**Background**

We make technical teaching kits and sell them through school-supply and hobby dealers. Dealers ask for a small battery-driven crab robot that crawls sideways on legs. Classes will build it at a bench, watch how its legs move, and run it on a table. It needs no payload, sensors or programming.

**Goals**

- It crawls to its own left or right, or stops, from a control on the robot itself.
- It crosses 1 m of level table in no more than 30 s.
- It runs for at least half an hour on a charge of one 3.7 V cell.
- The working parts of the legs stay in view.
- A worn cell can be changed without taking the legs apart.

**Constraints**

- Volume: 1,000 a year.
- Storage compartment: 110 mm across the feet at their widest, 75 mm front to rear and 80 mm high, with the robot standing.
- Mass: no more than 50 g, ready to run.
- Pupils will catch a foot while it walks. Nothing may break, and the motor may then take no more than 0.4 W.
- The cell is charged on our present charger, which takes a two-way JST RCY plug with 2.5 mm pitch. Pulling that plug must also isolate the robot.
- Screws and nuts are M2 to ISO standards, because dealers stock them as spares.
- Use is indoors, dry, on level tables.
- The parts of one robot, without charger and packing, should cost no more than €12 at the yearly volume. Tooling must suit that volume.

Processes and suppliers are open.

## Design

**What the table and the pupil ask for**

One metre in 30 s is 33 mm/s. I budget 40 g for the robot; a piece-by-piece sum comes nearer 45 g, or 0.44 N, and I use that for loads. Walking is therefore light work. The hard case is a held foot, when the motor's full torque goes into one leg.

**Legs that walk from one turning shaft**

Servos could move the legs, but eight at 9 g each weigh 72 g, beyond the whole limit. One motor and a linkage fit the mass and should cost less. A Jansen leg would do, but it needs more links and joints than a Klann leg, which has a rod, two rockers and the leg itself. I choose Klann.

With a 3 mm throw and a 41.5 mm leg, the sole travels about 30 mm and lifts about 11 mm. The feet span about 97 mm at their widest. Enlarging the linkage by 15% would give 111 mm and miss the compartment.

**Six feet on one bent wire**

Four legs on opposed cranks would always stand on one left and one right foot. Six legs in three rows put two outer feet down on each side for half a turn, and that side's middle foot for the other half. The middle throw lies 4 mm toward the motor, so that its two feet stand near the centre of gravity.

Left and right legs share each crank pin, so one 1.2 mm wire with three throws drives everything without a gear train between the sides. The webs slope at 70° with a centreline radius of 1.5 mm. A 1 mm sheet needs a hole of about 1.35 mm to pass such a bend, so rods and plates have 1.4 mm holes and thread on from the rear. A square return at the front keeps the rods on.

**What a held foot does to the wire**

At stall the crank gets 29 mN·m, and 29/3 gives about 10 N on a pin. In less favourable positions I estimate 17 N. On the outermost rod, 6.6 mm from the middle of the front plate, that makes 112 N·mm and about 660 MPa in the wire. My estimate for the worst combination is 1,000 MPa, against a yield of 1,350 MPa, still to be tested. These sums cover only the wire; the PVC links, their cemented hubs and the dog must be worked out under the same forces before release. The wire is spring steel, bent soft and then hardened, because bending stretches its outer fibre by 0.6/1.5, or 40%, and at the nose by 0.6/1.2, or 50%.

**Two plates and four long pins**

Two plates, 39 by 28 mm and 28 mm apart over their outer faces, carry the crankshaft and four pivot pins. The middle legs work between them and the others outside, with the sides left open. Each rocker is cemented to a tube that serves as hub and spacer. Soft polyurethane sleeves grip the pin ends; collars of the same tube place the rods and hold the crankshaft endwise.

The crankshaft runs directly in the sheet. At 50 rpm the wire rubs at π × 1.2 × 50/60, or 3 mm/s, so ball bearings would add cost for nothing.

**Joints that can be tightened and still turn**

A bare screw through two links either locks them or works loose. At elbow, knee and hip, the M2 screw clamps a flanged brass bush against one link, or at the hip against a nylon spacer on it, while the other turns on its barrel. The barrel is 1.15 mm long for 1 mm sheet. With the sheet within ±0.1 mm and the barrel within ±0.02 mm, end play stays between 0.03 and 0.27 mm. The nut is driven home and locked with varnish.

**A motor that stands up**

A straight gear motor of N20 size is about 24 mm long and would bring the depth to 78 mm, over the limit. A worm gear motor with its can upright is 11.6 mm deep and gives 66 mm overall. Its worm also holds the pose when the power is off.

At 108:1 the crank turns at 6,400/108, or 59 rpm, without load. If the feet had to push with the robot's whole weight, 0.44 N times about 9 mm of travel per radian would ask 4 mN·m on average, and about 6 in the fastest part of the stroke. The motor is rated at 12. Under that load it keeps about 50 rpm, and two strokes of 29 mm a turn give 48 mm/s.

The motor's bracket stands 12 mm behind the rear plate, just clear of the rear hubs and their sleeves. An acetal dog on the shaft takes the end of the rear crank pin in a radial slot, which lets the two axes differ by 0.4 mm.

**Keeping a stall at 0.4 W**

A full cell of 4.2 V across the motor's 15 ohm would pass 0.28 A and heat it with 1.2 W. A 12 ohm series resistor brings this to 4.2/27, or 0.156 A, and 0.36 W. Whatever the motor's own resistance, it can't take more than 4.2²/(4 × 12), or 0.37 W; a resistor 5% low makes that 0.39 W. The resistor also nearly halves the forces in the linkage. It sits in open air on the battery socket, away from the PVC.

The 110 mAh cell lasts 2.2 h at the 0.05 A of walking, and 0.7 h even at the stall current.

**Sheet instead of moulds**

Thirteen different pieces are 1 mm PVC. In aluminium their roughly 18 g would almost double and take the robot past 50 g. Thirteen injection moulds would not pay at 1,000 a year; steel-rule dies do. Holes that set the linkage are drilled in jigs, and folds are made hot with a 1 mm inside radius. PVC is not laser-cut, since it gives off hydrogen chloride. The dog is the exception: one small two-part mould forms its D bore and slot together.

**Switch, leads and cell**

A reversing slide switch with a middle stop sits in the head. With its board flat on the crown, the lever would rise to about 78 mm when a foot is at its lowest, too close to the 80 mm limit. The board therefore stands upright under a cap, with the lever at the back.

The cell lies in a tray on the belly, walled off from the linkage, with 0.5 mm left for swelling. Its leads climb the rear plate under tape and end in a loop below the socket, so that the plug can be drawn. Two leads run from the board to the motor.

**Threading it together**

Each leg is screwed together flat. The crankshaft stands in a vice by its nose and takes the front legs, front plate, middle legs, rear plate and rear legs in turn. Head and neck, then belly, close the frame. The pins go in from the front through the hubs. The drive unit slides onto the lower pins, and the cell tray comes last, from the left. One screw frees that tray, so a worn cell is changed together with it.

**Check against the brief**

- Left, right and stop on board: met.
- 1 m in 30 s: 21 s calculated along its path without slip, but not met at the upper end of the drift given below. 220 mm in 500 mm is a circle of (500² + 220²)/(2 × 220), or about 680 mm radius, so a robot set off straight across turns back before 1 m.
- Half an hour: met by calculation, 2.2 h walking.
- Legs in view: met from the sides; from front and rear, the plates and the motor hide part of the middle and rear legs.
- Cell change: met, one screw, the plug and the tape over the leads.
- Volume: met by dies, jigs and bought parts.
- Compartment: met, with 97 mm across, 66 mm deep when level and about 68 mm when leaning, and about 70 mm high at most.
- 50 g: 40 to 45 g expected; to be weighed.
- Held foot: motor power met at 0.36 W; strength not shown beyond the estimate for the wire, and all of it to be tested.
- Charger plug and isolation: met, with a two-way JST RCY plug in the cell's own leads. Charging itself is open: the buyer must tell us the charger's polarity and current, as a 110 mAh cell commonly takes 0.11 A at most.
- M2 fasteners: met, all ISO 7045 screws and ISO 4032 nuts.
- Indoor, level tables: suited to these only; it would veer on a slope.
- €12: not costed, so open until the parts are quoted for 1,000 a year. One motor, die-cut sheet, plain bearings and the bent wire serve it.

One weak spot I can't accept: the middle feet point opposite ways, so it walks a curve, with an estimated drift of 70 to 220 mm in 500 mm. The middle feet must be changed before release, until a robot set off straight across crosses its metre in 30 s on test; the lean may grow. Their soles stand 16 mm apart from front to rear. Still to be worked out is a common line for both, near the centre of gravity, on which the front feet don't pull the robot round as they swing back under its lean. The model still has the opposed feet.

Weak spots I accept: it leans about 8° onto its front feet and waddles. The bracket's holes must be checked against the gear motor actually bought.

design.py (build123d, millimetres) builds the pieces and their assembly, and ends with product, the parts list, where each made piece names the folder of its shop programs. Its other words: bodies: what moves as one, the first standing still; joins: how the copies of a body hold; joints: a tree, each at 0 in the pose drawn; holds_by: the pair that keeps a setting, or hand, or load; stops: copies that meet at the end of a range; loops: pins that close a linkage; couples: gears, screws, belts and cables; cables: drawn only; order: each copy with the way it comes from, and how far; show: about six seconds of the product at work; yearly: how many are made in a year; spec: the ratings, loads, sizes and flows of such a product; drives: what moves each axis; balances: it walks, flies, swims or balances; unit: two parts of one bought reducer or screw; tolerances: datums, sizes and fits that matter, by piece. Part 1 of 2:

FILE: design.py
"""Six-legged crab walker: three pairs of Klann legs on one bent-wire crankshaft, cut and folded from white PVC sheet."""
import math

from build123d import *


# Sheet and wire
T = 1  # PVC sheet
FOLD_R = 1
WIRE = 1.2  # crankshaft and pivot pins
PLAY = 0.1  # general clearance between pieces
SCREW_HOLE = 2.1  # for M2
BUSH_HOLE = 3  # takes a joint bush or a hub
PIN_HOLE = 1.25  # a pivot pin slides through it
CRANK_HOLE = 1.4  # wide enough to be threaded round the bends of the crankshaft
RELIEF = 0.6  # frees a fold from its neighbour
CORNER_R = 0.5  # corners of the blanks

# Linkage, from the crankshaft's axis: (sideways, up)
THROW = 3
LOWER_PIVOT = (6.5, 14.5)
UPPER_PIVOT = (17.5, 16)
ROD_ELBOW = 13  # crank pin to the lower rocker's joint
ROD_KNEE = 31.5  # crank pin to the leg's lower joint
ROCKER = 11.5  # upper and lower rockers are alike
THIGH = 8  # hip to knee
CRANK_ANGLE = -80  # front and rear crank pins, from +x; the middle one stands opposite
MIDDLE_Y = 4  # the middle throw lies toward the motor, so that its two feet stand under the centre of gravity

# Links
LINK_W = 6.5
LINK_END = 3.25  # last hole to the end
LINK_CLIP = 1.6  # clipped corners
CLIP_R = 1.2
LEG = 41.5  # hip to sole; all six are equal, so that each foot carries for half a turn
SPLAY_AT = 18  # hip to the shallow fold that sets the foot outward
SPLAY = 6  # of the three legs whose feet point forward
REAR_SPLAY = 22  # of the three whose feet point back, under the motor's weight
FOOT = 6.5
FOOT_R = 1

# Frame
PLATE_W = 39
PLATE_TOP = 18
PLATE_BOTTOM = -10
FRAME_HALF = 14  # middle to a plate's outer face
NECK_SCREW_Z = 14
NECK_W = 8.5
NECK_TOP = 27
NECK_TAB_Z = 11
NECK_SEAM = 0.3  # between a side and an end tab
TONGUE_W = 10  # the belly's tongues lie flush in a notch of each plate
BELLY_WAIST = 29  # between the middle legs

# Cell tray: a drawer, open below, that slides onto the belly from the left
TRAY_L, TRAY_W, TRAY_H = 36, 14, 5.8
TRAY_FOOT_W, TRAY_FOOT_L = 6, 6
TRAY_SCREW = (12, 4.5)

# Layers of the linkage, outward from a plate
ROD_GAP = 0.2  # between the two rods on a crank pin
INNER_ROD = 4.4
BUSH_D, BUSH_FLANGE_D, BUSH_FLANGE_T = 2.9, 4.5, 0.3  # the free link turns on it
BUSH_CHAMFER = 0.1
BUSH_PLAY = 0.15  # end play of the free link, more than the sheet's thickness strays
BARREL_TOLERANCE = 0.02  # on its length; one tool cuts its end and its shoulder in one chucking
SPACER_D, SPACER_BORE, SPACER_L = 4, 2.2, 3  # at the hip
HUB_BORE = 1.3  # a rocker's hub runs on the pivot pin
OUTER_HUB_L = 9.5
MIDDLE_HUB_L = 25.6
SLEEVE_D, SLEEVE_BORE, SLEEVE_L = 3, 1, 2  # soft tube that grips the wire
COLLAR_L = 1  # of the same tube, beside the rods and inside the plates
PIN_L = 53
WIRE_CHAMFER = 0.3

# Crankshaft
WEB_ANGLE = 70  # slanted, so that rods and plates thread over it
WEB_R = 1.5
NOSE_R = 1.2  # the square return at the front, which keeps the rods on
NOSE_L = 5
JOURNAL = 0.1  # straight wire beyond a plate's outer face

# Drive dog: its slot takes the end of the rear crank pin, and lets the two axes differ by 0.4
DOG_D, DOG_T = 9, 3
DOG_SLOT, DOG_FLOAT = 1.3, 0.4
DOG_PRESS = 0.05
DOG_LEAD_IN = 0.3

# Head: (y, z) corners of its outer face
HEAD_W = 23
HEAD_CHIN_Y = -21
HEAD_BROW = (-12, 35.5)
HEAD_CROWN_Y = 1.5
HEAD_BACK = (6, 31.5)
HEAD_SEAM_Y, HEAD_SEAM = -6, 0.4
EYE_D, EYE_BORE, EYE_T = 9, 3.2, 1
EYE_PITCH = 9.7
EYE_DOWN = 5  # from the brow, along the face
CAP_W = 22.5
CAP_FRONT, CAP_BACK = -9.5, 3.5
BRIM, BRIM_ANGLE = 1.8, 30
CAP_R = 1
CHEEK_W = 5  # closes an end of the hood
CHEEK_TONGUE = 3.3  # in a notch of the crown
JIG_HOLE, JIG_YS = 1.2, (-10, 1)  # two pins of the cementing jig line head and neck up
HOOD_BACK = 6.5
HOOD_H = 6.2
LEVER_SLOT = (8, 2)
LEAD_HOLE = 2

# Switch board, upright under the cap; its own x runs to the robot's left, its y up
BOARD_Y = -4  # solder side, which faces forward
BOARD_T = 1
BOARD_H = 5.7
BOARD_LEFT, BOARD_RIGHT = 10.7, -8.5
BOARD_R = 0.5
SWITCH_L, SWITCH_H, SWITCH_DEPTH = 13, 4, 6.5
SWITCH_COLUMNS, SWITCH_ROW = (-5, -2.5, 2.5, 5), 1.25
SWITCH_PIN, SWITCH_PIN_L, SWITCH_HOLE = 0.5, 3.5, 0.8
LEVER, LEVER_L, LEVER_TRAVEL = 1.5, 5, 2.5
PAD_X, PAD_HOLE = 7.2, 0.7  # solder holes: supply on the left, motor on the right
LEAD = 0.9  # 28 AWG

# Cell connector, JST RCY with two ways at 2.5, on the neck behind the head
SOCKET = (16, 6.8, 4.1)
PLUG = (14, 5.4, 2.8)
PLUG_IN = 6  # the rest of the plug stands free, beyond the head's left side
PLUG_PITCH = 2.5
PLUG_KEY = (1, 0.4)
PLUG_GRIP = 0.02  # its friction lock
SOCKET_MOUTH = -12
SLACK_R = 3  # a loop of the cell's leads under the socket, which lets the plug be drawn

# Series resistor that limits the stall, in open air on top of the socket, away from the PVC
SERIES_OHMS = 12
RESISTOR_D, RESISTOR_L = 3.5, 9
RESISTOR_WIRE, RESISTOR_SPAN = 0.6, 12
RESISTOR_AT = (-1.5, 11)

# Cell 401230 on foam tape
CELL_L, CELL_W, CELL_T = 31.5, 12, 4
CELL_ROOM = 0.5  # beside it, and below it for swelling
GUARD_L, GUARD_W, GUARD_T = 4.5, 10.5, 3.6
TAPE_L, TAPE_W, TAPE_T = 16, 8, 0.3

# Motor bracket
BRACKET_OFF = 12  # from the rear plate
BRACKET_TOP = 17
BRACKET_W = 23
BRACKET_LAP = 6  # under the belly
BRACKET_SCREWS = [(-7, 10), (7, 10)]
BRACKET_SCREW_HOLE = 2.4  # wide, for the pivot pins locate the bracket
EARS = [(8.5, 7), (-8.5, -7)]  # the gearbox's tapped holes

# Worm gear motor
MODULE = 0.3
WHEEL_TEETH, PINION_TEETH, OUTPUT_TEETH = 24, 10, 45
SHIFT = 0.4  # of the pinion
WORM_D, WORM_L = 3, 5
MOTOR_D, MOTOR_FLATS, MOTOR_L = 12, 10, 15  # N20 can
MOTOR_Z = 8
MOTOR_CAP = 1.5
MOTOR_SHAFT = 1
TAG_PITCH, TAG_H = 8, 1.5
CASE_WALL = 0.8
CASE_TOP = 12.5
GEAR_ROOM = 0.4
EAR_D, EAR_L = 4.4, 5
SHAFT_D, SHAFT_FLAT, SHAFT_L = 3, 2.5, 5  # the 3 mm D shaft of N20 gear motors
PILOT_D = 5
OUTPUT_FACE, WHEEL_FACE = 2, 1.6
BOSS_D, JOURNAL_D, ARBOR_D = 3, 2, 1
MOTOR_RPM = 6400  # without load, on the cell and through the series resistor
MOTOR_OHMS = 15

# M2 fasteners: ISO 7045 and ISO 4032
M2, M2_PITCH = 2, 0.4
HEAD_D, HEAD_H = 4, 1.6
NUT_AF, NUT_H = 4, 1.6
SHORT_SCREW, LONG_SCREW = 5, 8

# Worked out from the sizes above
OUTER_R = FOLD_R + T
INSIDE_HALF = FRAME_HALF - T
NECK_SHOULDER = FRAME_HALF + T - OUTER_R - RELIEF
BRACKET_Y = FRAME_HALF + BRACKET_OFF
GEARBOX_Y = BRACKET_Y + T
OUTER_ROD = INNER_ROD + T + ROD_GAP
LINK_GAP = BUSH_FLANGE_T + BUSH_PLAY / 2
BUSH_L = BUSH_FLANGE_T + T + BUSH_PLAY
BELLY_Z = PLATE_BOTTOM + T  # its upper face
TRAY_BACK = TRAY_W - INSIDE_HALF
TRAY_WALL_HALF = TRAY_L / 2 - OUTER_R - RELIEF
HOOD_W = HEAD_W - 2 * T
HOOD_Y = BOARD_Y + BOARD_T
BOARD_Z = HEAD_BROW[1] + HOOD_H / 2
CAP_Z = HEAD_BROW[1] + HOOD_H + T
CASE_T = MOTOR_FLATS + 2 * CASE_WALL
WHEEL_X = -MODULE * (PINION_TEETH + OUTPUT_TEETH) / 2
MOTOR_X = WHEEL_X + (MODULE * WHEEL_TEETH + WORM_D) / 2
SPUR_RATIO = OUTPUT_TEETH / PINION_TEETH
RATIO = SPUR_RATIO * WHEEL_TEETH
WEB_FLAT = (THROW - 2 * WEB_R * (1 - math.cos(math.radians(WEB_ANGLE)))) / math.sin(math.radians(WEB_ANGLE))
WEB_RUN = 2 * WEB_R * math.sin(math.radians(WEB_ANGLE)) + WEB_FLAT * math.cos(math.radians(WEB_ANGLE))
PIN_END = FRAME_HALF + OUTER_ROD + T  # outer face of the outer rods
DOG_Y = GEARBOX_Y - SHAFT_L + DOG_T  # its face toward the gearbox
CRANK_END = DOG_Y - 2 * PLAY


def polar(r, angle):
    return Vector(r * math.cos(math.radians(angle)), r * math.sin(math.radians(angle)))


def meet(a, ra, b, rb, hand):
    """The joint that lies ra from a and rb from b, left (1) or right (-1) of the line from a to b."""
    way, span = (b - a).normalized(), (b - a).length
    along = (ra**2 - rb**2 + span**2) / (2 * span)
    return a + way * along + Vector(-way.Y, way.X) * hand * math.sqrt(ra**2 - along**2)


def klann(side, angle):
    """The joints of a right (1) or left (-1) leg at that crank angle, as (sideways, up)."""
    pin = polar(THROW, angle if side > 0 else 180 - angle)
    lower, upper = Vector(*LOWER_PIVOT), Vector(*UPPER_PIVOT)
    elbow = meet(pin, ROD_ELBOW, lower, ROCKER, -1)
    knee = pin + (elbow - pin) * (ROD_KNEE / ROD_ELBOW)
    hip = meet(upper, ROCKER, knee, THIGH, 1)
    joints = {"pin": pin, "lower": lower, "upper": upper, "elbow": elbow, "knee": knee, "hip": hip}
    return {name: Vector(side * p.X, p.Y) for name, p in joints.items()}


def sole_depth(side, angle):
    """How far the lower edge of a sole lies under the crankshaft."""
    joints = klann(side, angle)
    way = (joints["knee"] - joints["hip"]).normalized()
    return -(joints["hip"] + way * LEG).Y + abs(way.X) * LINK_W / 2


AXIS_Z = max(sole_depth(side, angle) for side in (-1, 1) for angle in (CRANK_ANGLE, CRANK_ANGLE + 180))


# Outer faces of the folded pieces, corner by corner
def leg_profile(splay):
    heel = (LEG - SPLAY_AT) * math.tan(math.radians(splay))
    return [(-LINK_END, 0), (SPLAY_AT, 0), (LEG, heel), (LEG, heel + FOOT)]


def channel_profile(half, left, right):
    return [(-half, left), (-half, 0), (half, 0), (half, right)]


HEAD_PROFILE = [(HEAD_SEAM_Y + HEAD_SEAM / 2, NECK_TOP), (HEAD_BACK[0], NECK_TOP), HEAD_BACK, (HEAD_CROWN_Y, HEAD_BROW[1]),
                HEAD_BROW, (HEAD_CHIN_Y, NECK_TOP), (HEAD_SEAM_Y - HEAD_SEAM / 2, NECK_TOP)]
CAP_PROFILE = [(CAP_FRONT - CAP_BACK - polar(BRIM, BRIM_ANGLE).X, polar(BRIM, BRIM_ANGLE).Y), (CAP_FRONT - CAP_BACK, 0), (0, 0)]
HOOD_PROFILE = channel_profile(HOOD_H / 2, HOOD_BACK - HOOD_Y, HOOD_BACK - HOOD_Y)
TRAY_PROFILE = channel_profile(TRAY_L / 2, TRAY_H, TRAY_H)
TRAY_WALL_PROFILE = [(PLAY, 0), (TRAY_W, 0), (TRAY_W, TRAY_H)]
TRAY_FOOT_PROFILE = [(PLAY, 0), (TRAY_W, 0), (TRAY_W, TRAY_H - T), (TRAY_W + TRAY_FOOT_L, TRAY_H - T)]
NECK_PROFILE = channel_profile(FRAME_HALF + T, NECK_TOP - NECK_TAB_Z, NECK_TOP - NECK_TAB_Z)
NECK_SIDE_PROFILE = channel_profile(NECK_W / 2, NECK_TOP - PLATE_TOP, NECK_TOP - PLATE_TOP)
BRACKET_Z = PLATE_BOTTOM - T
BRACKET_PROFILE = [(BRACKET_TOP, 0), (BRACKET_Z, 0), (BRACKET_Z, GEARBOX_Y - INSIDE_HALF + BRACKET_LAP)]
PIVOTS = [(side * x, z) for x, z in (LOWER_PIVOT, UPPER_PIVOT) for side in (-1, 1)]


def folded(profile):
    """Section of a strip folded along that face; the sheet lies inside its first fold."""
    runs = [Vector(*b) - Vector(*a) for a, b in zip(profile, profile[1:])]
    turns = [a.cross(b).Z for a, b in zip(runs, runs[1:])]
    hand = math.copysign(T, turns[0])
    normals = [Vector(-way.Y, way.X).normalized() for way in runs]
    pairs = zip([normals[0], *normals], [*normals, normals[-1]])
    inner = [Vector(*p) + (a + b) * (hand / (1 + a.dot(b))) for p, (a, b) in zip(profile, pairs)]
    with BuildSketch() as section:
        with BuildLine():
            FilletPolyline(*profile, radius=[OUTER_R if turn * hand > 0 else FOLD_R for turn in turns])
            FilletPolyline(*inner, radius=[FOLD_R if turn * hand > 0 else OUTER_R for turn in turns])
            Line(profile[0], inner[0])
            Line(profile[-1], inner[-1])
        make_face()
    return section.sketch


def clipped_end(x, way):
    """Corners of a link's end that reaches to x, on its +x (1) or -x (-1) side, anticlockwise."""
    half = way * LINK_W / 2
    return [(x - way * LINK_CLIP, -half), (x, -half + way * LINK_CLIP), (x, half - way * LINK_CLIP), (x - way * LINK_CLIP, half)]


def link_outline(length):
    return clipped_end(-LINK_END, -1) + clipped_end(length + LINK_END, 1)


def link(length, holes):
    with BuildPart() as part:
        with BuildSketch() as blank:
            Polygon(*link_outline(length), align=None)
            fillet(blank.vertices(), CLIP_R)
            for x, d in holes:
                with Locations((x, 0)):
                    Circle(d / 2, mode=Mode.SUBTRACT)
        extrude(amount=T)
    return part.part


ROD_HOLES = [(0, CRANK_HOLE), (ROD_ELBOW, SCREW_HOLE), (ROD_KNEE, BUSH_HOLE)]
ROCKER_HOLES = [(0, BUSH_HOLE), (ROCKER, BUSH_HOLE)]
LEG_HOLES = [(0, SCREW_HOLE), (THIGH, SCREW_HOLE)]
PLATE_HOLES = [((0, 0), CRANK_HOLE), ((0, NECK_SCREW_Z), SCREW_HOLE), *[(p, PIN_HOLE) for p in PIVOTS]]
BELLY_HOLES = [(p, SCREW_HOLE) for p in (*BRACKET_SCREWS, TRAY_SCREW)]
BRACKET_HOLES = [((0, 0), PILOT_D + PLAY), *[(p, HUB_BORE) for p in PIVOTS[:2]], *[(p, SCREW_HOLE) for p in EARS]]


def make_connecting_rod():
    return link(ROD_KNEE, ROD_HOLES)


def make_rocker():
    return link(ROCKER, ROCKER_HOLES)


def leg(splay):
    with BuildPart() as part:
        with BuildSketch(Plane.XZ):
            add(folded(leg_profile(splay)))
        extrude(amount=LINK_W / 2, both=True)
        fillet(part.faces().sort_by(Axis.Z)[-1].edges().filter_by(Axis.X), FOOT_R)
        with BuildSketch() as blank:
            Polygon(*link_outline(LEG), align=None)
            fillet(blank.vertices(), CLIP_R)
            for x, d in LEG_HOLES:
                with Locations((x, 0)):
                    Circle(d / 2, mode=Mode.SUBTRACT)
        extrude(amount=LEG, mode=Mode.INTERSECT)
    return part.part


def make_leg():
    return leg(SPLAY)


def make_rear_leg():
    return leg(REAR_SPLAY)


def make_plate():
    with BuildPart() as part:
        with BuildSketch():
            with Locations((0, (PLATE_TOP + PLATE_BOTTOM) / 2)):
                RectangleRounded(PLATE_W, PLATE_TOP - PLATE_BOTTOM, CORNER_R)
            with Locations((0, PLATE_BOTTOM)):
                Rectangle(TONGUE_W + PLAY, 2 * T, mode=Mode.SUBTRACT)  # notch for the belly
            for at, d in PLATE_HOLES:
                with Locations(at):
                    Circle(d / 2, mode=Mode.SUBTRACT)
        extrude(amount=T)
    return part.part


def belly_outline():
    half = [(TONGUE_W / 2, -FRAME_HALF), (TONGUE_W / 2, -INSIDE_HALF), (TRAY_L / 2, -INSIDE_HALF), (TRAY_L / 2, TRAY_BACK - T),
            (BELLY_WAIST / 2, TRAY_BACK + T), (BELLY_WAIST / 2, INSIDE_HALF), (TONGUE_W / 2, INSIDE_HALF), (TONGUE_W / 2, FRAME_HALF)]
    return half + [(-x, y) for x, y in reversed(half)]


def make_belly():
    """Its shoulders space the plates and its tongues square them; it is the floor of the cell's compartment"""
    with BuildPart() as part:
        with BuildSketch():
            Polygon(*belly_outline(), align=None)
            for at, d in BELLY_HOLES:
                with Locations(at):
                    Circle(d / 2, mode=Mode.SUBTRACT)
        extrude(amount=T)
    return part.part


def make_neck():
    """Upside down: a box whose end tabs lie outside the plates and whose sides stand on their top edges."""
    with BuildPart() as tabs:
        with BuildSketch(Plane.XZ):
            add(folded(NECK_PROFILE))
        extrude(amount=NECK_W / 2, both=True)
        fillet(tabs.edges().group_by(Axis.Z)[-1].filter_by(Axis.X), CLIP_R)
        with GridLocations(0, NECK_W, 1, 2):
            Box(2 * NECK_SHOULDER, 2 * OUTER_R, 2 * OUTER_R, mode=Mode.SUBTRACT)
    with BuildPart() as part:
        with BuildSketch(Plane.YZ):
            add(folded(NECK_SIDE_PROFILE))
        extrude(amount=FRAME_HALF - NECK_SEAM, both=True)
        with GridLocations(2 * (NECK_SHOULDER + OUTER_R), 0, 2, 1):
            Box(2 * (OUTER_R + RELIEF), 2 * NECK_W, 2 * (OUTER_R + RELIEF), mode=Mode.SUBTRACT)
        add(tabs.part)
        with Locations(Location((0, 0, NECK_TOP - NECK_SCREW_Z), (0, 90, 0))):
            Hole(SCREW_HOLE / 2)
        with Locations(*[(y, 0, T) for y in JIG_YS]):
            Hole(JIG_HOLE / 2)
    return part.part


def make_head():
    with BuildPart() as part:
        with BuildSketch(Plane.XZ):
            with Locations((0, -NECK_TOP)):
                add(folded(HEAD_PROFILE))
        extrude(amount=HEAD_W / 2, both=True)
        with Locations(*[(HOOD_Y + CHEEK_TONGUE / 2, way * HEAD_W / 2, HEAD_BROW[1] - NECK_TOP) for way in (1, -1)]):
            Box(CHEEK_TONGUE + PLAY, 2 * T, 3 * T, mode=Mode.SUBTRACT)  # notches for the cheeks
        with Locations(*[(y, 0, T) for y in JIG_YS]):
            Hole(JIG_HOLE / 2, T)
    return part.part


CHEEK_OUTLINE = [(0, -T), (CHEEK_TONGUE, -T), (CHEEK_TONGUE, 0), (CHEEK_W, 0), (CHEEK_W, HOOD_H), (0, HOOD_H)]


def make_cheek():
    """The two cheeks hold the hood between them on the crown, and take the push on the switch."""
    with BuildPart() as part:
        with BuildSketch():
            Polygon(*CHEEK_OUTLINE, align=None)
        extrude(amount=T)
    return part.part


def make_cap():
    """Upside down."""
    with BuildPart() as part:
        with BuildSketch(Plane.XZ):
            add(folded(CAP_PROFILE))
        extrude(amount=CAP_W / 2, both=True)
        fillet(part.edges().filter_by(lambda e: abs(e.length - T) < 1e-6 and e.center().X < CAP_PROFILE[0][0] + T / 2), CAP_R)
        fillet(part.edges().filter_by(Axis.Z).group_by(Axis.X)[-1], CORNER_R)
    return part.part


def make_switch_hood():
    """Lying on its back wall."""
    with BuildPart() as part:
        with BuildSketch(Plane.XZ):
            add(folded(HOOD_PROFILE))
        extrude(amount=HOOD_W / 2, both=True)
        with BuildSketch():
            SlotOverall(*LEVER_SLOT, rotation=90)
            with GridLocations(0, 2 * PAD_X, 1, 2):
                Circle(LEAD_HOLE / 2)
        extrude(amount=T, mode=Mode.SUBTRACT)
    return part.part


TRAY_FOOT_HOLE = (-TRAY_SCREW[0], TRAY_SCREW[1] + INSIDE_HALF)


def make_cell_tray():
    """Upside down, y from the front plate: a roof and three walls between the cell and the linkage, and a foot for its screw"""
    with BuildPart() as part:
        with BuildSketch(Plane.YZ):
            add(folded(TRAY_WALL_PROFILE))
        extrude(amount=TRAY_WALL_HALF, both=True)
        with Locations((-TRAY_WALL_HALF, TRAY_W, TRAY_H)):
            Box(2 * (TRAY_FOOT_W + RELIEF), 2 * OUTER_R, 2 * (OUTER_R + RELIEF), mode=Mode.SUBTRACT)
        with BuildSketch(Plane.YZ.offset(-TRAY_WALL_HALF)):
            add(folded(TRAY_FOOT_PROFILE))
        extrude(amount=TRAY_FOOT_W)
        with BuildSketch(Plane.XZ.offset(-PLAY)):
            add(folded(TRAY_PROFILE))
        extrude(amount=PLAY + OUTER_R + RELIEF - TRAY_W)
        with Locations((*TRAY_FOOT_HOLE, TRAY_H)):
            Hole(SCREW_HOLE / 2, T)
    return part.part


BRACKET_FOOT_HOLES = [(x, BRACKET_Z, GEARBOX_Y - y) for x, y in BRACKET_SCREWS]


def make_motor_bracket():
    """Lying on the face that carries the gearbox, with the hole for its pilot at the origin"""
    with BuildPart() as part:
        with BuildSketch(Plane.YZ):
            add(folded(BRACKET_PROFILE))
        extrude(amount=BRACKET_W / 2, both=True)
        fillet(part.edges().filter_by(Axis.Z).group_by(Axis.Y)[-1], CLIP_R)
        with BuildSketch():
            for at, d in BRACKET_HOLES:
                with Locations(at):
                    Circle(d / 2)
        extrude(amount=T, mode=Mode.SUBTRACT)
        with Locations(*[Location(at, (90, 0, 0)) for at in BRACKET_FOOT_HOLES]):
            Hole(BRACKET_SCREW_HOLE / 2, T)
    return part.part


COLLAR_OFF = (PLAY + COLLAR_L) / 2  # from the face of a rod or plate to a collar's middle
MIDDLE_RODS = ROD_GAP / 2 + T  # from their middle to either outer face


def crank_path():
    """Corners of the crankshaft's centre line from its nose to the drive dog, (along, toward the outer pins), and the radius at each."""
    lead = WEB_R * math.tan(math.radians(WEB_ANGLE / 2))
    run = WEB_RUN - 2 * lead
    nose = -PIN_END - NOSE_R
    inner, middle = FRAME_HALF + JOURNAL + lead, MIDDLE_RODS + COLLAR_OFF + COLLAR_L / 2 + lead
    corners = [(nose - NOSE_L, 0), (nose, 0), (nose, THROW), (-inner - run, THROW), (-inner, 0),
               (MIDDLE_Y - middle - run, 0), (MIDDLE_Y - middle, -THROW), (MIDDLE_Y + middle, -THROW), (MIDDLE_Y + middle + run, 0),
               (inner, 0), (inner + run, THROW), (CRANK_END, THROW)]
    return corners, [NOSE_R] * 2 + [WEB_R] * (len(corners) - 4)


def make_crankshaft():
    corners, radii = crank_path()
    with BuildPart() as part:
        with BuildLine() as path:
            FilletPolyline(*corners, radius=radii)
        with BuildSketch(Plane.YZ.offset(corners[0][0])):
            Circle(WIRE / 2)
        sweep(path=path.line)
        chamfer([edge for face in part.faces().filter_by(GeomType.PLANE) for edge in face.edges()], WIRE_CHAMFER)
    return part.part


def d_section(grow=0.0):
    """The gear motor's 3 mm D shaft, its flat toward +x."""
    with BuildSketch() as section:
        Circle(SHAFT_D / 2 + grow)
        with Locations((SHAFT_FLAT + grow, 0)):
            Rectangle(SHAFT_D, SHAFT_D, mode=Mode.SUBTRACT)
    return section.sketch


def make_drive_dog():
    """Pressed on the gear motor's shaft from z = 0; the crank pin enters the slot from the other face"""
    with BuildPart() as part:
        with BuildSketch():
            Circle(DOG_D / 2)
            SlotCenterPoint((DOG_D / 2, 0), (THROW - DOG_FLOAT, 0), DOG_SLOT, mode=Mode.SUBTRACT)
            add(d_section(-DOG_PRESS / 2), mode=Mode.SUBTRACT)
        extrude(amount=DOG_T)
        chamfer(part.faces().sort_by(Axis.Z)[-1].outer_wire().edges(), DOG_LEAD_IN)
        chamfer(part.faces().sort_by(Axis.Z)[0].inner_wires()[0].edges(), DOG_LEAD_IN)
    return part.part


def make_joint_bush():
    """The screw clamps it against one link; its barrel is longer than the other link is thick"""
    with BuildPart() as part:
        with BuildSketch():
            Circle(BUSH_FLANGE_D / 2)
        extrude(amount=BUSH_FLANGE_T)
        with BuildSketch():
            Circle(BUSH_D / 2)
        extrude(amount=BUSH_L)
        chamfer(part.edges().sort_by(Axis.Z)[-1], BUSH_CHAMFER)
        Hole(SCREW_HOLE / 2)
    return part.part


def make_pivot_pin():
    with BuildPart() as part:
        Cylinder(WIRE / 2, PIN_L)
        chamfer(part.edges().filter_by(GeomType.CIRCLE), WIRE_CHAMFER)
    return part.part


def ring(outside, bore, length):
    with BuildPart() as part:
        with BuildSketch():
            Circle(outside / 2)
            Circle(bore / 2, mode=Mode.SUBTRACT)
        extrude(amount=length)
    return part.part


def make_sleeve():
    return ring(SLEEVE_D, SLEEVE_BORE, SLEEVE_L)


def make_collar():
    return ring(SLEEVE_D, SLEEVE_BORE, COLLAR_L)


def make_outer_hub():
    return ring(BUSH_D, HUB_BORE, OUTER_HUB_L)


def make_middle_hub():
    return ring(BUSH_D, HUB_BORE, MIDDLE_HUB_L)


SWITCH_PINS = [(x, y) for y in (SWITCH_ROW, -SWITCH_ROW) for x in SWITCH_COLUMNS]
SUPPLY_PADS = [(PAD_X, way * SWITCH_ROW) for way in (1, -1)]
MOTOR_PADS = [(-PAD_X, way * SWITCH_ROW) for way in (1, -1)]


def make_board():
    with BuildPart() as part:
        with BuildSketch():
            with Locations(((BOARD_LEFT + BOARD_RIGHT) / 2, 0)):
                RectangleRounded(BOARD_LEFT - BOARD_RIGHT, BOARD_H, BOARD_R)
            for places, d in ((SWITCH_PINS, SWITCH_HOLE), (SUPPLY_PADS + MOTOR_PADS, PAD_HOLE)):
                with Locations(*places):
                    Circle(d / 2, mode=Mode.SUBTRACT)
        extrude(amount=BOARD_T)
    return part.part


# Bought parts
UP = (Align.CENTER, Align.CENTER, Align.MIN)
DOWN = (Align.CENTER, Align.CENTER, Align.MAX)


def screw(length):
    with BuildPart() as part:
        Cylinder(HEAD_D / 2, HEAD_H, align=UP)
        fillet(part.edges().sort_by(Axis.Z)[-1], 0.9)
        Cylinder(M2 / 2, length, align=DOWN)
        chamfer(part.edges().sort_by(Axis.Z)[0], 0.24)
        with BuildSketch(Plane.XZ) as wing:
            Polygon((-0.4, 0.4), (0.4, 0.4), (1.2, HEAD_H), (-1.2, HEAD_H), align=None)
        slot = extrude(wing.sketch, amount=0.25, both=True, mode=Mode.SUBTRACT)
        add(slot, rotation=(0, 0, 90), mode=Mode.SUBTRACT)
    return part.part


def make_short_screw():
    return screw(SHORT_SCREW)


def make_long_screw():
    return screw(LONG_SCREW)


def make_nut():
    with BuildPart() as part:
        with BuildSketch():
            RegularPolygon(NUT_AF / 2, 6, major_radius=False)
        extrude(amount=NUT_H)
        with BuildSketch(Plane.XZ):
            Polygon((M2 / 2, 0), (1.9, 0), (2.4, 0.3), (2.4, NUT_H - 0.3), (1.9, NUT_H), (M2 / 2, NUT_H), align=None)
        revolve(axis=Axis.Z, mode=Mode.INTERSECT)
    return part.part


def make_spacer():
    return ring(SPACER_D, SPACER_BORE, SPACER_L)


def make_eye():
    return ring(EYE_D, EYE_BORE, EYE_T)


def make_switch_body():
    """Without its contacts and detents"""
    with BuildPart() as part:
        Box(SWITCH_L, SWITCH_H, SWITCH_DEPTH, align=UP)
        with Locations((0, 0, SWITCH_DEPTH)):
            Box(LEVER + 2 * LEVER_TRAVEL, LEVER + PLAY, LEVER, align=DOWN, mode=Mode.SUBTRACT)
        with Locations(*SWITCH_PINS):
            Cylinder(SWITCH_PIN / 2, SWITCH_PIN_L, align=DOWN)
    return part.part


def make_switch_lever():
    with BuildPart() as part:
        with Locations((0, 0, SWITCH_DEPTH - LEVER)):
            Box(LEVER, LEVER, LEVER + LEVER_L, align=UP)
    return part.part


def plug_section(grip=0.0):
    with BuildSketch() as section:
        Rectangle(PLUG[1] - grip, PLUG[2])
        with Locations((PLUG_PITCH / 2, PLUG[2] / 2)):  # key, on the plus side
            Rectangle(PLUG_KEY[0], 2 * PLUG_KEY[1])
    return section.sketch


def make_socket():
    """Its mouth at z = 0; without its pins"""
    with BuildPart() as part:
        Box(SOCKET[1], SOCKET[2], SOCKET[0], align=DOWN)
        extrude(plug_section(PLUG_GRIP), amount=-PLUG_IN, mode=Mode.SUBTRACT)
    return part.part


def make_plug():
    """Without its contacts"""
    with BuildPart() as part:
        with BuildSketch(Plane.XY.offset(-PLUG_IN)):
            add(plug_section())
        extrude(amount=PLUG[0])
        with Locations((0, 0, PLUG[0] - PLUG_IN)):  # ridge for the fingers
            Box(SOCKET[1], SOCKET[2], T, align=DOWN)
    return part.part


def make_resistor():
    with BuildPart() as part:
        Cylinder(RESISTOR_D / 2, RESISTOR_L)
        fillet(part.edges().filter_by(GeomType.CIRCLE), RESISTOR_D / 4)
        Cylinder(RESISTOR_WIRE / 2, RESISTOR_SPAN)
    return part.part


def make_cell():
    with BuildPart() as part:
        with Locations((-GUARD_L / 2, 0, CELL_T / 2)):
            Box(CELL_L - GUARD_L, CELL_W, CELL_T)
        fillet(part.edges().filter_by(Axis.X), 0.3 * CELL_T)
        fillet(part.faces().sort_by(Axis.X)[0].edges(), 0.12 * CELL_T)
        with Locations(*[(-GUARD_L / 2, way * CELL_W / 2, CELL_T / 2) for way in (1, -1)]):
            Box(CELL_L - 6, 0.3, 0.15, mode=Mode.SUBTRACT)  # edge of the folded seam
    return part.part


def make_cell_guard():
    with BuildPart() as part:
        with Locations(((CELL_L - GUARD_L) / 2, 0, CELL_T / 2)):
            Box(GUARD_L, GUARD_W, GUARD_T)
        fillet(part.faces().sort_by(Axis.X)[-1].edges(), 0.5)
    return part.part


def make_tape():
    with BuildPart() as part:
        Box(TAPE_L, TAPE_W, TAPE_T, align=UP)
    return part.part


# The gearbox's case, lid and output gear lie with the output axis on z and the mounting face at z = 0; the case is below it
def gear(teeth, shift=0.0, backlash=0.06):
    """Involute teeth of 20 degrees, the first on +x."""
    pitch = MODULE * teeth / 2
    base, root, tip = pitch * math.cos(math.radians(20)), pitch + MODULE * (shift - 1.25), pitch + MODULE * (shift + 0.9)
    involute = lambda r: math.tan(a := math.acos(min(base / r, 1))) - a
    thick = MODULE * (math.pi / 2 + 2 * shift * math.tan(math.radians(20))) - backlash
    half = lambda r: math.degrees(thick / (2 * pitch) + involute(pitch) - involute(r))
    radii = (root, (root + tip) / 2, tip)
    with BuildSketch() as section:
        with BuildLine():
            for k in range(teeth):
                middle = 360 * k / teeth
                ThreePointArc(*[polar(r, middle - half(r)) for r in radii])
                Line(polar(tip, middle - half(tip)), polar(tip, middle + half(tip)))
                ThreePointArc(*[polar(r, middle + half(r)) for r in radii])
                Line(polar(root, middle + half(root)), polar(root, middle + 360 / teeth - half(root)))
        make_face()
    return section.sketch


def can_section(grow=0.0):
    with BuildSketch() as section:
        Circle(MOTOR_D / 2 + grow)
        Rectangle(2 * MOTOR_D, MOTOR_FLATS + 2 * grow, mode=Mode.INTERSECT)
    return section.sketch


def gear_room(grow=0.0):
    output_r, wheel_r = (MODULE * (teeth / 2 + 1) + GEAR_ROOM + grow for teeth in (OUTPUT_TEETH, WHEEL_TEETH))
    lean = math.degrees(math.acos((output_r - wheel_r) / WHEEL_X))
    wheel = Vector(WHEEL_X, 0)
    with BuildSketch() as section:
        with BuildLine():
            ThreePointArc(polar(output_r, -lean), (output_r, 0), polar(output_r, lean))
            Line(polar(output_r, lean), wheel + polar(wheel_r, lean))
            ThreePointArc(wheel + polar(wheel_r, lean), (WHEEL_X - wheel_r, 0), wheel + polar(wheel_r, -lean))
            Line(wheel + polar(wheel_r, -lean), polar(output_r, -lean))
        make_face()
    return section.sketch


MOTOR_FACE = Plane((MOTOR_X, MOTOR_Z, -CASE_T / 2), x_dir=(1, 0, 0), z_dir=(0, 1, 0))


def gearbox_half(side):
    with BuildPart() as part:
        extrude(gear_room(CASE_WALL), amount=-CASE_T)
        with BuildSketch(MOTOR_FACE.offset(-MOTOR_Z / 2)):
            add(can_section(CASE_WALL))
        extrude(amount=CASE_TOP - MOTOR_Z / 2)
        with BuildSketch():
            for x, y in EARS:
                SlotCenterPoint((x / 2, y / 2), (x, y), EAR_D)
        extrude(amount=-EAR_L)
        Cylinder(PILOT_D / 2, T, align=UP)
        with BuildSketch(Plane.XY.offset(-CASE_WALL)):
            add(gear_room())
        extrude(amount=2 * CASE_WALL - CASE_T, mode=Mode.SUBTRACT)
        with BuildSketch(MOTOR_FACE):
            add(can_section())
        extrude(amount=MOTOR_L, mode=Mode.SUBTRACT)
        with Locations(MOTOR_FACE):
            Cylinder(WORM_D / 2 + 2 * MODULE, MOTOR_Z, align=DOWN, mode=Mode.SUBTRACT)
        Cylinder((SHAFT_D + PLAY) / 2, CASE_T, mode=Mode.SUBTRACT)
        Cylinder((JOURNAL_D + PLAY) / 2, CASE_T, align=DOWN, mode=Mode.SUBTRACT)
        with Locations((WHEEL_X, 0)):
            Cylinder((ARBOR_D + PLAY) / 2, CASE_T, align=DOWN, mode=Mode.SUBTRACT)
        with Locations(*EARS):
            Cylinder(M2 / 2, EAR_L, align=DOWN, mode=Mode.SUBTRACT)
        split(bisect_by=Plane.XY.offset(-CASE_T / 2), keep=side)
    return part.part


def make_gearbox_case():
    return gearbox_half(Keep.TOP)


def make_gearbox_lid():
    return gearbox_half(Keep.BOTTOM)


def make_output_gear():
    """Acetal teeth and steel shaft as one solid"""
    with BuildPart() as part:
        with BuildSketch(Plane.XY.offset(-CASE_WALL - PLAY)):
            add(gear(OUTPUT_TEETH, -SHIFT))
        extrude(amount=-OUTPUT_FACE)
        with Locations((0, 0, T + PLAY)):
            Cylinder(SHAFT_D / 2, T + CASE_WALL + OUTPUT_FACE + GEAR_ROOM, align=DOWN)
        Cylinder(JOURNAL_D / 2, CASE_T - PLAY, align=DOWN)
        extrude(d_section(), amount=SHAFT_L)
        chamfer(part.faces().sort_by(Axis.Z)[-1].edges(), WIRE_CHAMFER)
    return part.part


def make_worm_wheel():
    """With its pinion and arbor; the wheel's teeth are straight instead of helical"""
    with BuildPart() as part:
        with BuildSketch(Plane.XY.offset(-CASE_WALL - PLAY)):
            add(gear(PINION_TEETH, SHIFT))
        extrude(amount=CASE_WALL + PLAY - CASE_T / 2)
        with BuildSketch(Plane.XY.offset(-CASE_T / 2)):
            add(gear(WHEEL_TEETH, backlash=0.22))
        extrude(amount=WHEEL_FACE / 2, both=True)
        with Locations((0, 0, -CASE_T / 2)):
            Cylinder(BOSS_D / 2, CASE_T / 2 - CASE_WALL - PLAY, align=DOWN)
        Cylinder(ARBOR_D / 2, CASE_T, align=DOWN)
    return part.part


def make_motor_can():
    """One solid with its two magnets and the front bush"""
    with BuildPart() as part:
        extrude(can_section(), amount=MOTOR_L - MOTOR_CAP)
        with Locations((0, 0, T)):
            Cylinder(MOTOR_FLATS / 2 - T / 2, MOTOR_L, align=UP, mode=Mode.SUBTRACT)
        Hole((MOTOR_SHAFT + PLAY / 2) / 2)
    return part.part


def make_motor_cap():
    """One solid with the rear bush and two solder tags, without the brushes"""
    with BuildPart() as part:
        with BuildSketch(Plane.XY.offset(MOTOR_L)):
            add(can_section())
        extrude(amount=-MOTOR_CAP)
        with Locations((0, 0, MOTOR_L)):
            Cylinder(BOSS_D / 2, T / 2, align=UP)
            with GridLocations(TAG_PITCH, 0, 2, 1):
                Box(0.3, 1.5, TAG_H, align=UP)
        Hole((MOTOR_SHAFT + PLAY / 2) / 2)
    return part.part


def make_motor_rotor():
    """Three-pole armature, commutator, shaft and worm as one solid"""
    lead, flank = math.pi * MODULE, MODULE * math.tan(math.radians(20))
    root, tip = WORM_D / 2 - 1.25 * MODULE, WORM_D / 2 + MODULE
    with BuildPart() as part:
        with BuildSketch(Plane.XY.offset(2 * T)):
            Circle(MOTOR_FLATS / 2 - 0.75)
            with PolarLocations(MOTOR_FLATS / 2, 3):
                Rectangle(MOTOR_FLATS / 2, T, mode=Mode.SUBTRACT)
        extrude(amount=MOTOR_L / 2)
        with Locations((0, 0, T + PLAY)):
            Cylinder(BOSS_D / 2, MOTOR_L - MOTOR_CAP - T - 2 * PLAY, align=UP)
        with Locations((0, 0, -MOTOR_Z)):
            Cylinder(MOTOR_SHAFT / 2, MOTOR_Z + MOTOR_L, align=UP)
            Cylinder(root, WORM_L + 2 * lead)
        start = -MOTOR_Z - 2.5 * lead
        with BuildSketch(Plane.XZ) as thread:
            with Locations((0, start)):
                Polygon((root - PLAY, -lead / 4 - 1.25 * flank), (tip, -lead / 4 + flank), (tip, lead / 4 - flank), (root - PLAY, lead / 4 + 1.25 * flank), align=None)
        turn = sweep(thread.sketch, path=Helix(lead, lead, WORM_D / 2, center=(0, 0, start), mode=Mode.PRIVATE), is_frenet=True, mode=Mode.PRIVATE)
        with Locations(*[(0, 0, k * lead) for k in range(round(WORM_L / lead))]):
            add(turn)
    return part.part


def at(x, y, z):
    """A point given from the middle of the crankshaft."""
    return Vector(x, y, z + AXIS_Z)


def place(origin, x_dir, z_dir):
    return Plane(origin, x_dir=x_dir, z_dir=z_dir).location

class LegSet:
    """One Klann leg. way: the side, along y, of its rockers and foot; y: the other face of its rod."""

    def __init__(self, name, side, angle, way, y):
        self.name, self.side, self.angle, self.way, self.y, self.joints = name, side, angle, way, y, klann(side, angle)
        self.middle = abs(y) < INSIDE_HALF
        leg_layer = -LINK_GAP - T
        self.rocker_layers = {"lower": T + LINK_GAP, "upper": SPACER_L}
        self.rod = self.link("pin", "knee", 0)
        self.leg = self.link("hip", "knee", leg_layer)
        self.lower_rocker = self.link("lower", "elbow", self.rocker_layers["lower"])
        self.upper_rocker = self.link("upper", "hip", self.rocker_layers["upper"])
        self.short_screws = [self.on("elbow", 0, -1), self.on("knee", BUSH_L - LINK_GAP)]
        self.long_screw = self.on("hip", SPACER_L + BUSH_L - LINK_GAP)
        self.nuts = [self.on("elbow", T + BUSH_L), self.on("knee", leg_layer, -1), self.on("hip", leg_layer, -1)]
        self.bushes = [self.on("elbow", T), self.on("knee", -LINK_GAP), self.on("hip", SPACER_L - LINK_GAP)]
        self.spacer = self.on("hip", -LINK_GAP)
        hub_layer = (-MIDDLE_HUB_L / 2 if self.middle else FRAME_HALF + PLAY) - way * y
        self.hubs = [self.on(pivot, hub_layer) for pivot in self.rocker_layers]
        self.sleeves = [] if self.middle else [self.on(pivot, hub_layer + OUTER_HUB_L + PLAY) for pivot in self.rocker_layers]

    def point(self, joint, layer=T / 2):
        return at(self.joints[joint].X, self.y + self.way * layer, self.joints[joint].Y)

    def link(self, start, end, layer):
        return place(self.point(start, layer), self.point(end) - self.point(start), (0, self.way, 0))

    def on(self, joint, layer, facing=1):
        return place(self.point(joint, layer), (1, 0, 0), (0, facing * self.way, 0))


LEGS = [
    LegSet("front left", -1, CRANK_ANGLE, -1, -FRAME_HALF - OUTER_ROD),
    LegSet("front right", 1, CRANK_ANGLE, -1, -FRAME_HALF - INNER_ROD),
    LegSet("middle left", -1, CRANK_ANGLE + 180, -1, MIDDLE_Y - ROD_GAP / 2),
    LegSet("middle right", 1, CRANK_ANGLE + 180, 1, MIDDLE_Y + ROD_GAP / 2),
    LegSet("rear right", 1, CRANK_ANGLE, 1, FRAME_HALF + INNER_ROD),
    LegSet("rear left", -1, CRANK_ANGLE, 1, FRAME_HALF + OUTER_ROD),
]
# The collars' middles from front to rear: (along, toward the outer pins)
COLLARS = [(COLLAR_OFF - FRAME_HALF - INNER_ROD, THROW), (COLLAR_OFF - INSIDE_HALF, 0),
           (MIDDLE_Y - MIDDLE_RODS - COLLAR_OFF, -THROW), (MIDDLE_Y + MIDDLE_RODS + COLLAR_OFF, -THROW),
           (INSIDE_HALF - COLLAR_OFF, 0), (FRAME_HALF + INNER_ROD - COLLAR_OFF, THROW), (PIN_END + COLLAR_OFF, THROW)]
X, Y, Z = Vector(1, 0, 0), Vector(0, 1, 0), Vector(0, 0, 1)
CRANK_PLACE = place(at(0, 0, 0), Y, Y.cross(Vector(polar(1, CRANK_ANGLE).X, 0, polar(1, CRANK_ANGLE).Y)))
GEARBOX = place(at(0, GEARBOX_Y, 0), X, -Y)
OUTPUT = GEARBOX * Rot(0, 0, CRANK_ANGLE)
MOTOR = GEARBOX * MOTOR_FACE.location
BOARD = place(at(0, BOARD_Y, BOARD_Z), -X, Y)
ON_BOARD = BOARD * Pos(0, 0, BOARD_T)
CONNECTOR = place(at(SOCKET_MOUTH, HEAD_BACK[0] + SOCKET[1] / 2, NECK_TOP + SOCKET[2] / 2), Y, -X)
RESISTOR = place(at(*RESISTOR_AT, NECK_TOP + SOCKET[2] + RESISTOR_D / 2), Y, X)
CELL = place(at(TRAY_L / 2 - T - CELL_ROOM - CELL_L / 2, CELL_ROOM + CELL_W / 2 - INSIDE_HALF, BELLY_Z + CELL_ROOM), -X, Z)
FACE_DOWN = (at(0, HEAD_CHIN_Y, NECK_TOP) - at(0, *HEAD_BROW)).normalized()

if __name__ == "__main__":
    plate, rod, rocker, front_leg, rear_leg, cheek = make_plate(), make_connecting_rod(), make_rocker(), make_leg(), make_rear_leg(), make_cheek()
    pivot_pin, outer_hub, middle_hub, sleeve, collar = make_pivot_pin(), make_outer_hub(), make_middle_hub(), make_sleeve(), make_collar()
    short_screw, long_screw, nut, bush, spacer, eye = make_short_screw(), make_long_screw(), make_nut(), make_joint_bush(), make_spacer(), make_eye()
    assembly = Compound(children=[
        *[place(at(0, y, 0), X, -Y) * plate for y in (-INSIDE_HALF, FRAME_HALF)],  # Plate
        place(at(0, 0, NECK_TOP), Y, -Z) * make_neck(),  # Neck-1
        Pos(at(0, 0, PLATE_BOTTOM)) * make_belly(),  # Belly-1
        place(at(0, -INSIDE_HALF, BELLY_Z + TRAY_H), -X, -Z) * make_cell_tray(),  # Cell tray-1
        GEARBOX * make_motor_bracket(),  # Motor bracket-1
        place(at(0, 0, NECK_TOP), Y, Z) * make_head(),  # Head-1
        *[place(at(side * EYE_PITCH / 2, *HEAD_BROW) + FACE_DOWN * EYE_DOWN, X, FACE_DOWN.cross(X)) * eye for side in (-1, 1)],  # Eye
        *[place(at(x, HOOD_Y, HEAD_BROW[1]), Y, X) * cheek for x in (-HEAD_W / 2, HOOD_W / 2)],  # Cheek
        place(at(0, HOOD_BACK, BOARD_Z), -Z, -Y) * make_switch_hood(),  # Switch hood-1
        place(at(0, CAP_BACK, CAP_Z), Y, -Z) * make_cap(),  # Cap-1
        CRANK_PLACE * make_crankshaft(),  # Crankshaft-1
        *[CRANK_PLACE * place((along - COLLAR_L / 2, out, 0), Y, X) * collar for along, out in COLLARS],  # Collar
        OUTPUT * Pos(0, 0, SHAFT_L - DOG_T) * make_drive_dog(),  # Drive dog-1
        *[place(at(x, GEARBOX_Y - PIN_L / 2, z), X, Y) * pivot_pin for x, z in PIVOTS],  # Pivot pin
        *[s.rod * rod for s in LEGS],  # Connecting rod
        *[spot * rocker for s in LEGS for spot in (s.lower_rocker, s.upper_rocker)],  # Rocker
        *[spot * outer_hub for s in LEGS if not s.middle for spot in s.hubs],  # Outer hub
        *[spot * middle_hub for s in LEGS if s.middle for spot in s.hubs],  # Middle hub
        *[s.leg * front_leg for s in LEGS if s.way < 0],  # Leg
        *[s.leg * rear_leg for s in LEGS if s.way > 0],  # Rear leg
        *[spot * sleeve for s in LEGS for spot in s.sleeves],  # Sleeve
        *[spot * bush for s in LEGS for spot in s.bushes],  # Joint bush
        *[spot * short_screw for s in LEGS for spot in s.short_screws],  # Joint screw
        *[s.long_screw * long_screw for s in LEGS],  # Hip screw
        *[spot * nut for s in LEGS for spot in s.nuts],  # Joint nut
        *[s.spacer * spacer for s in LEGS],  # Spacer
        *[place(at(0, way * (FRAME_HALF + T), NECK_SCREW_Z), X, Y * way) * short_screw for way in (-1, 1)],  # Frame screw
        *[place(at(x, y, BRACKET_Z), X, -Z) * short_screw for x, y in BRACKET_SCREWS],  # Frame screw
        place(at(*TRAY_SCREW, PLATE_BOTTOM), X, -Z) * short_screw,  # Frame screw-5
        *[place(at(x, BRACKET_Y, z), X, -Y) * short_screw for x, z in EARS],  # Motor screw
        *[place(at(0, way * INSIDE_HALF, NECK_SCREW_Z), X, Y * -way) * nut for way in (-1, 1)],  # Frame nut
        *[Pos(at(x, y, BELLY_Z)) * nut for x, y in BRACKET_SCREWS],  # Frame nut
        Pos(at(*TRAY_SCREW, BELLY_Z + T)) * nut,  # Frame nut-5
        GEARBOX * make_gearbox_case(),  # Gearbox case-1
        GEARBOX * make_gearbox_lid(),  # Gearbox lid-1
        OUTPUT * make_output_gear(),  # Output gear-1
        GEARBOX * Pos(WHEEL_X, 0) * Rot(0, 0, 180 / PINION_TEETH) * make_worm_wheel(),  # Worm wheel-1
        MOTOR * make_motor_can(),  # Motor can-1
        MOTOR * make_motor_cap(),  # Motor end cap-1
        MOTOR * make_motor_rotor(),  # Motor rotor-1
        BOARD * make_board(),  # Switch board-1
        ON_BOARD * make_switch_body(),  # Switch body-1
        ON_BOARD * make_switch_lever(),  # Switch lever-1
        CONNECTOR * make_socket(),  # Battery socket-1
        CONNECTOR * make_plug(),  # Battery plug-1
        RESISTOR * make_resistor(),  # Series resistor-1
        CELL * Pos(-GUARD_L / 2, 0, CELL_T) * make_tape(),  # Foam tape-1
        CELL * make_cell(),  # Cell-1
        CELL * make_cell_guard(),  # Cell protection-1
    ])

WHITE = {"material": "PVC", "finish": "#f1efe6 plastic"}
CREAM = "#e6e7bd plastic"
GEAR_MOTOR = "worm gearbox motor N20, 3 to 6 V, 108:1, 110 rpm and stall 0.4 A at 6 V, D shaft 3 mm"
SLIDE_SWITCH = "slide switch DP3T on-off-on, 13 x 4, 0.5 A 30 V"
POUCH = "lithium polymer pouch cell 401230, 3.7 V, 110 mAh, protected, leads"

GEAR_MOTOR_PARTS = ["Gearbox case-1", "Gearbox lid-1", "Output gear-1", "Worm wheel-1", "Motor can-1", "Motor end cap-1", "Motor rotor-1"]
FRONT, BACK, ABOVE, BELOW, LEFT, RIGHT = [0, -1, 0], [0, 1, 0], [0, 0, 1], [0, 0, -1], [-1, 0, 0], [1, 0, 0]


def xyz(point):
    return [round(c, 3) for c in point]


def copies(piece, i, each=1):
    """The copies of a piece that belong to leg i."""
    return [f"{piece}-{i * each + k + 1}" for k in range(each)]


def hinge(name, on, moves, point, axis=BACK, **more):
    return {"name": name, "type": "hinge", "on": on, "moves": moves, "at": xyz(point), "axis": axis, **more}


def swing(s, link, against=("lower", "upper")):
    """The angles between which one link of that leg swings against another, or against the frame, in a turn of the crank."""
    def angle(joints):
        return (joints[against[1]] - joints[against[0]]).get_signed_angle(joints[link[1]] - joints[link[0]])

    turns = [(angle(klann(s.side, s.angle + step)) - angle(s.joints) + 180) % 360 - 180 for step in range(0, 360, 5)]
    return [math.floor(min(turns)), math.ceil(max(turns))]


def put(copy, way, travel=8):
    return {"put": [copy] if isinstance(copy, str) else copy, "from": way, "travel": travel}


def threaded(*names):
    return [{"put": [name], "along": "Crankshaft-1"} for name in names]


def lead(finish, *points):
    return {"d": LEAD, "finish": finish, "through": [["frame", xyz(point), way] for point, way in points]}


bodies, joins, joints, loops, leg_groups = {}, [], [], [], []
for i, (s, strip) in enumerate(zip(LEGS, copies("Leg", 0, 3) + copies("Rear leg", 0, 3))):
    (rod_copy,), (hip_screw,), (spacer_copy,) = copies("Connecting rod", i), copies("Hip screw", i), copies("Spacer", i)
    lower, upper = copies("Rocker", i, 2)
    lower_hub, upper_hub = copies("Middle hub" if s.middle else "Outer hub", sum(other.middle == s.middle for other in LEGS[:i]), 2)
    elbow_screw, knee_screw = copies("Joint screw", i, 2)
    elbow_bush, knee_bush, hip_bush = copies("Joint bush", i, 3)
    elbow_nut, knee_nut, hip_nut = copies("Joint nut", i, 3)
    rod_body, leg_body, lower_body, upper_body = (f"{s.name} {part}" for part in ("rod", "leg", "lower rocker", "upper rocker"))
    bodies |= {rod_body: [rod_copy, elbow_screw, elbow_bush, elbow_nut], lower_body: [lower, lower_hub], upper_body: [upper, upper_hub],
               leg_body: [strip, knee_screw, knee_bush, knee_nut, hip_screw, hip_bush, spacer_copy, hip_nut]}
    # Each joint is driven home to 0.05 N m against its bush, which leaves the free link its play; a spot of varnish on the screw's tip locks it
    joins += [[elbow_nut, elbow_screw, "glue"], [knee_nut, knee_screw, "glue"], [hip_nut, hip_screw, "glue"]]
    # A jig holds each hub square and at its depth in the rocker while it is cemented, away from any pin
    joins += [[lower_hub, lower, "glue"], [upper_hub, upper, "glue"]]
    # The linkage, not a stop, ends each swing; elbow and hip close its two loops
    joints += [hinge(f"{s.name} crank pin", "crank", rod_body, s.point("pin")),
               hinge(f"{s.name} knee", rod_body, leg_body, s.point("knee"), range=swing(s, ("hip", "knee"), ("pin", "knee"))),
               hinge(f"{s.name} lower pivot", "frame", lower_body, s.lower_rocker.position, range=swing(s, ("lower", "elbow"))),
               hinge(f"{s.name} upper pivot", "frame", upper_body, s.upper_rocker.position, range=swing(s, ("upper", "hip")))]
    loops += [{"between": [rod_body, lower_body], "at": xyz(s.point("elbow", s.rocker_layers["lower"])), "axis": BACK},
              {"between": [leg_body, upper_body], "at": xyz(s.point("hip", s.rocker_layers["upper"])), "axis": BACK}]
    out, inward = [0, s.way, 0], [0, -s.way, 0]
    leg_groups += [
        *[{"group": body, "steps": [{"put": [bodies[body][0]]}, put(bodies[body][1], out, MIDDLE_HUB_L)]} for body in (lower_body, upper_body)],
        {"group": s.name, "steps": [
            {"put": [rod_copy]}, put(elbow_screw, inward), put(elbow_bush, out), put(f"@{lower_body}", out, MIDDLE_HUB_L), put(elbow_nut, out),
            put(knee_screw, out), put(knee_bush, inward), put(strip, inward), put(knee_nut, inward),
            put(spacer_copy, out), put(hip_bush, out), put(f"@{upper_body}", out, MIDDLE_HUB_L), put(hip_screw, out, 10), put(hip_nut, inward)]}]

pin_groups = []
for i, s in enumerate(s for s in LEGS if not s.middle):
    for k, sleeve_copy in enumerate(copies("Sleeve", i, 2)):
        pin = f"Pivot pin-{1 + (s.side > 0) + 2 * k}"
        joins.append([sleeve_copy, pin, "press"])
        if s.way < 0:  # the front sleeve goes on first, as the pin's head
            pin_groups.append({"group": f"pin {len(pin_groups) + 1}", "steps": [{"put": [pin]}, put(sleeve_copy, FRONT)]})

COLLAR_COPIES = copies("Collar", 0, len(COLLARS))
MOTOR_TAGS = [(MOTOR * Pos(way * TAG_PITCH / 2, 0, MOTOR_L + TAG_H)).position for way in (1, -1)]
RESISTOR_ENDS = [(RESISTOR * Pos(0, 0, way * RESISTOR_SPAN / 2)).position for way in (1, -1)]
LEAD_X, LEAD_Y = -(LOWER_PIVOT[0] + UPPER_PIVOT[0]) / 2, INSIDE_HALF - LEAD / 2 - PLAY  # on the rear plate, between the left pins
POLES = (("red rubber", 1), ("black rubber", -1))
SIDE_BY_SIDE = (LEAD + PLAY) / 2


def pole(way, along):
    """A point on the line of the connector's plus (1) or minus (-1) way."""
    return (CONNECTOR * Pos(way * PLUG_PITCH / 2, 0, along)).position


def slack_loop(way):
    """The plus (1) or minus (-1) lead's half turn between the tape and the plug."""
    centre = at(LEAD_X + SLACK_R + SIDE_BY_SIDE, LEAD_Y - SLACK_R, PLATE_TOP + SLACK_R + (1 - way) * SIDE_BY_SIDE)
    return (centre + Y * SLACK_R, RIGHT), (centre + X * SLACK_R, FRONT), (centre - Y * SLACK_R, LEFT)


def to_board(way):
    """The end of a supply lead's way, through the hood to the plus (1) or minus (-1) pad."""
    return (at(-PAD_X, HOOD_BACK, BOARD_Z + way * SIDE_BY_SIDE), FRONT), ((ON_BOARD * Pos(PAD_X, way * SWITCH_ROW)).position, FRONT)


product = {
    "name": "Sideways crawling crab robot",
    "yearly": 1000,
    "pieces": {
        **{name: {"folder": name.lower().replace(" ", "_"), **WHITE} for name in (
            "Plate", "Neck", "Belly", "Cell tray", "Motor bracket", "Head", "Cheek", "Switch hood", "Cap", "Connecting rod", "Rocker", "Leg", "Rear leg")},
        "Crankshaft": {"folder": "crankshaft", "material": "spring steel", "finish": "blackened steel"},
        "Pivot pin": {"folder": "pivot_pin", "material": "spring steel", "finish": "blackened steel"},
        "Outer hub": {"folder": "outer_hub", "material": "PVC", "finish": CREAM},
        "Middle hub": {"folder": "middle_hub", "material": "PVC", "finish": CREAM},
        "Sleeve": {"folder": "sleeve", "material": "TPU", "finish": CREAM},
        "Collar": {"folder": "collar", "material": "TPU", "finish": CREAM},
        "Joint bush": {"folder": "joint_bush", "material": "brass C360", "finish": "brass"},
        "Drive dog": {"folder": "drive_dog", "material": "acetal (POM)", "finish": "white plastic"},
        "Switch board": {"folder": "switch_board", "material": "FR4", "finish": "#0d4a34 plastic"},
        "Eye": {"bought": "red fibre washer M3, 3.2 x 9 x 1", "material": "vulcanised fibre", "finish": "#d3303f plastic", "grams": 0.07},
        "Joint screw": {"bought": f"ISO7045 M2x{SHORT_SCREW}"},
        "Hip screw": {"bought": f"ISO7045 M2x{LONG_SCREW}"},
        "Frame screw": {"bought": f"ISO7045 M2x{SHORT_SCREW}"},
        "Motor screw": {"bought": f"ISO7045 M2x{SHORT_SCREW}"},
        "Joint nut": {"bought": "ISO4032 M2"},
        "Frame nut": {"bought": "ISO4032 M2"},
        "Spacer": {"bought": "round spacer M2 x 3, bore 2.2, outside 4, nylon", "material": "pa6", "finish": "natural white nylon", "grams": 0.03},
        "Gearbox case": {"bought": GEAR_MOTOR, "material": "ABS", "finish": "black plastic", "grams": 0.8,
                         "threads": [{"male": False, "d": M2, "pitch": M2_PITCH, "from": [x, y, 0], "to": [x, y, -EAR_L]} for x, y in EARS]},
        "Gearbox lid": {"bought": GEAR_MOTOR, "material": "ABS", "finish": "black plastic", "grams": 0.7},
        "Output gear": {"bought": GEAR_MOTOR, "material": "acetal (POM) on a steel shaft", "finish": "white plastic", "grams": 1},
        "Worm wheel": {"bought": GEAR_MOTOR, "material": "acetal (POM)", "finish": "white plastic", "grams": 0.2},
        "Motor can": {"bought": GEAR_MOTOR, "material": "steel", "finish": "zinc steel", "grams": 3},
        "Motor end cap": {"bought": GEAR_MOTOR, "material": "PA6", "finish": "#8a8580 plastic", "grams": 0.3},
        "Motor rotor": {"bought": GEAR_MOTOR, "material": "steel and copper", "finish": "copper", "grams": 1.9},
        "Switch body": {"bought": SLIDE_SWITCH, "material": "zinc steel", "finish": "blackened steel", "grams": 0.7},
        "Switch lever": {"bought": SLIDE_SWITCH, "material": "pom", "finish": "black plastic", "grams": 0.04},
        "Battery socket": {"bought": "connector socket JST RCY with leads, 2 ways, 2.5 mm, 3 A", "material": "PA6", "finish": "ivory plastic", "grams": 0.35},
        "Battery plug": {"bought": "connector plug JST RCY, 2 ways, 2.5 mm, 3 A", "material": "PA6", "finish": "ivory plastic", "grams": 0.25},
        "Series resistor": {"bought": f"axial metal oxide resistor {SERIES_OHMS} ohm 1 W, {RESISTOR_D} x {RESISTOR_L}", "material": "ceramic", "finish": "grey paint", "grams": 0.35},
        "Foam tape": {"bought": f"double-sided foam tape pad {TAPE_L} x {TAPE_W} x {TAPE_T}", "material": "foam", "finish": "white plastic", "grams": 0.02},
        "Cell": {"bought": POUCH, "material": "foil pouch, lithium polymer", "finish": "silver foil", "grams": 2.9},
        "Cell protection": {"bought": POUCH, "material": "circuit board under polyimide tape", "finish": "yellow tape", "grams": 0.3},
    },
    # The D shaft turns the dog, and the dog's slot the rear crank pin; a collar inside each plate holds the crankshaft endwise
    "bodies": {"frame": [], "crank": ["Crankshaft-1", *COLLAR_COPIES, "Drive dog-1", "Output gear-1"], "worm wheel": ["Worm wheel-1"], "rotor": ["Motor rotor-1"],
               "switch lever": ["Switch lever-1"], **bodies},
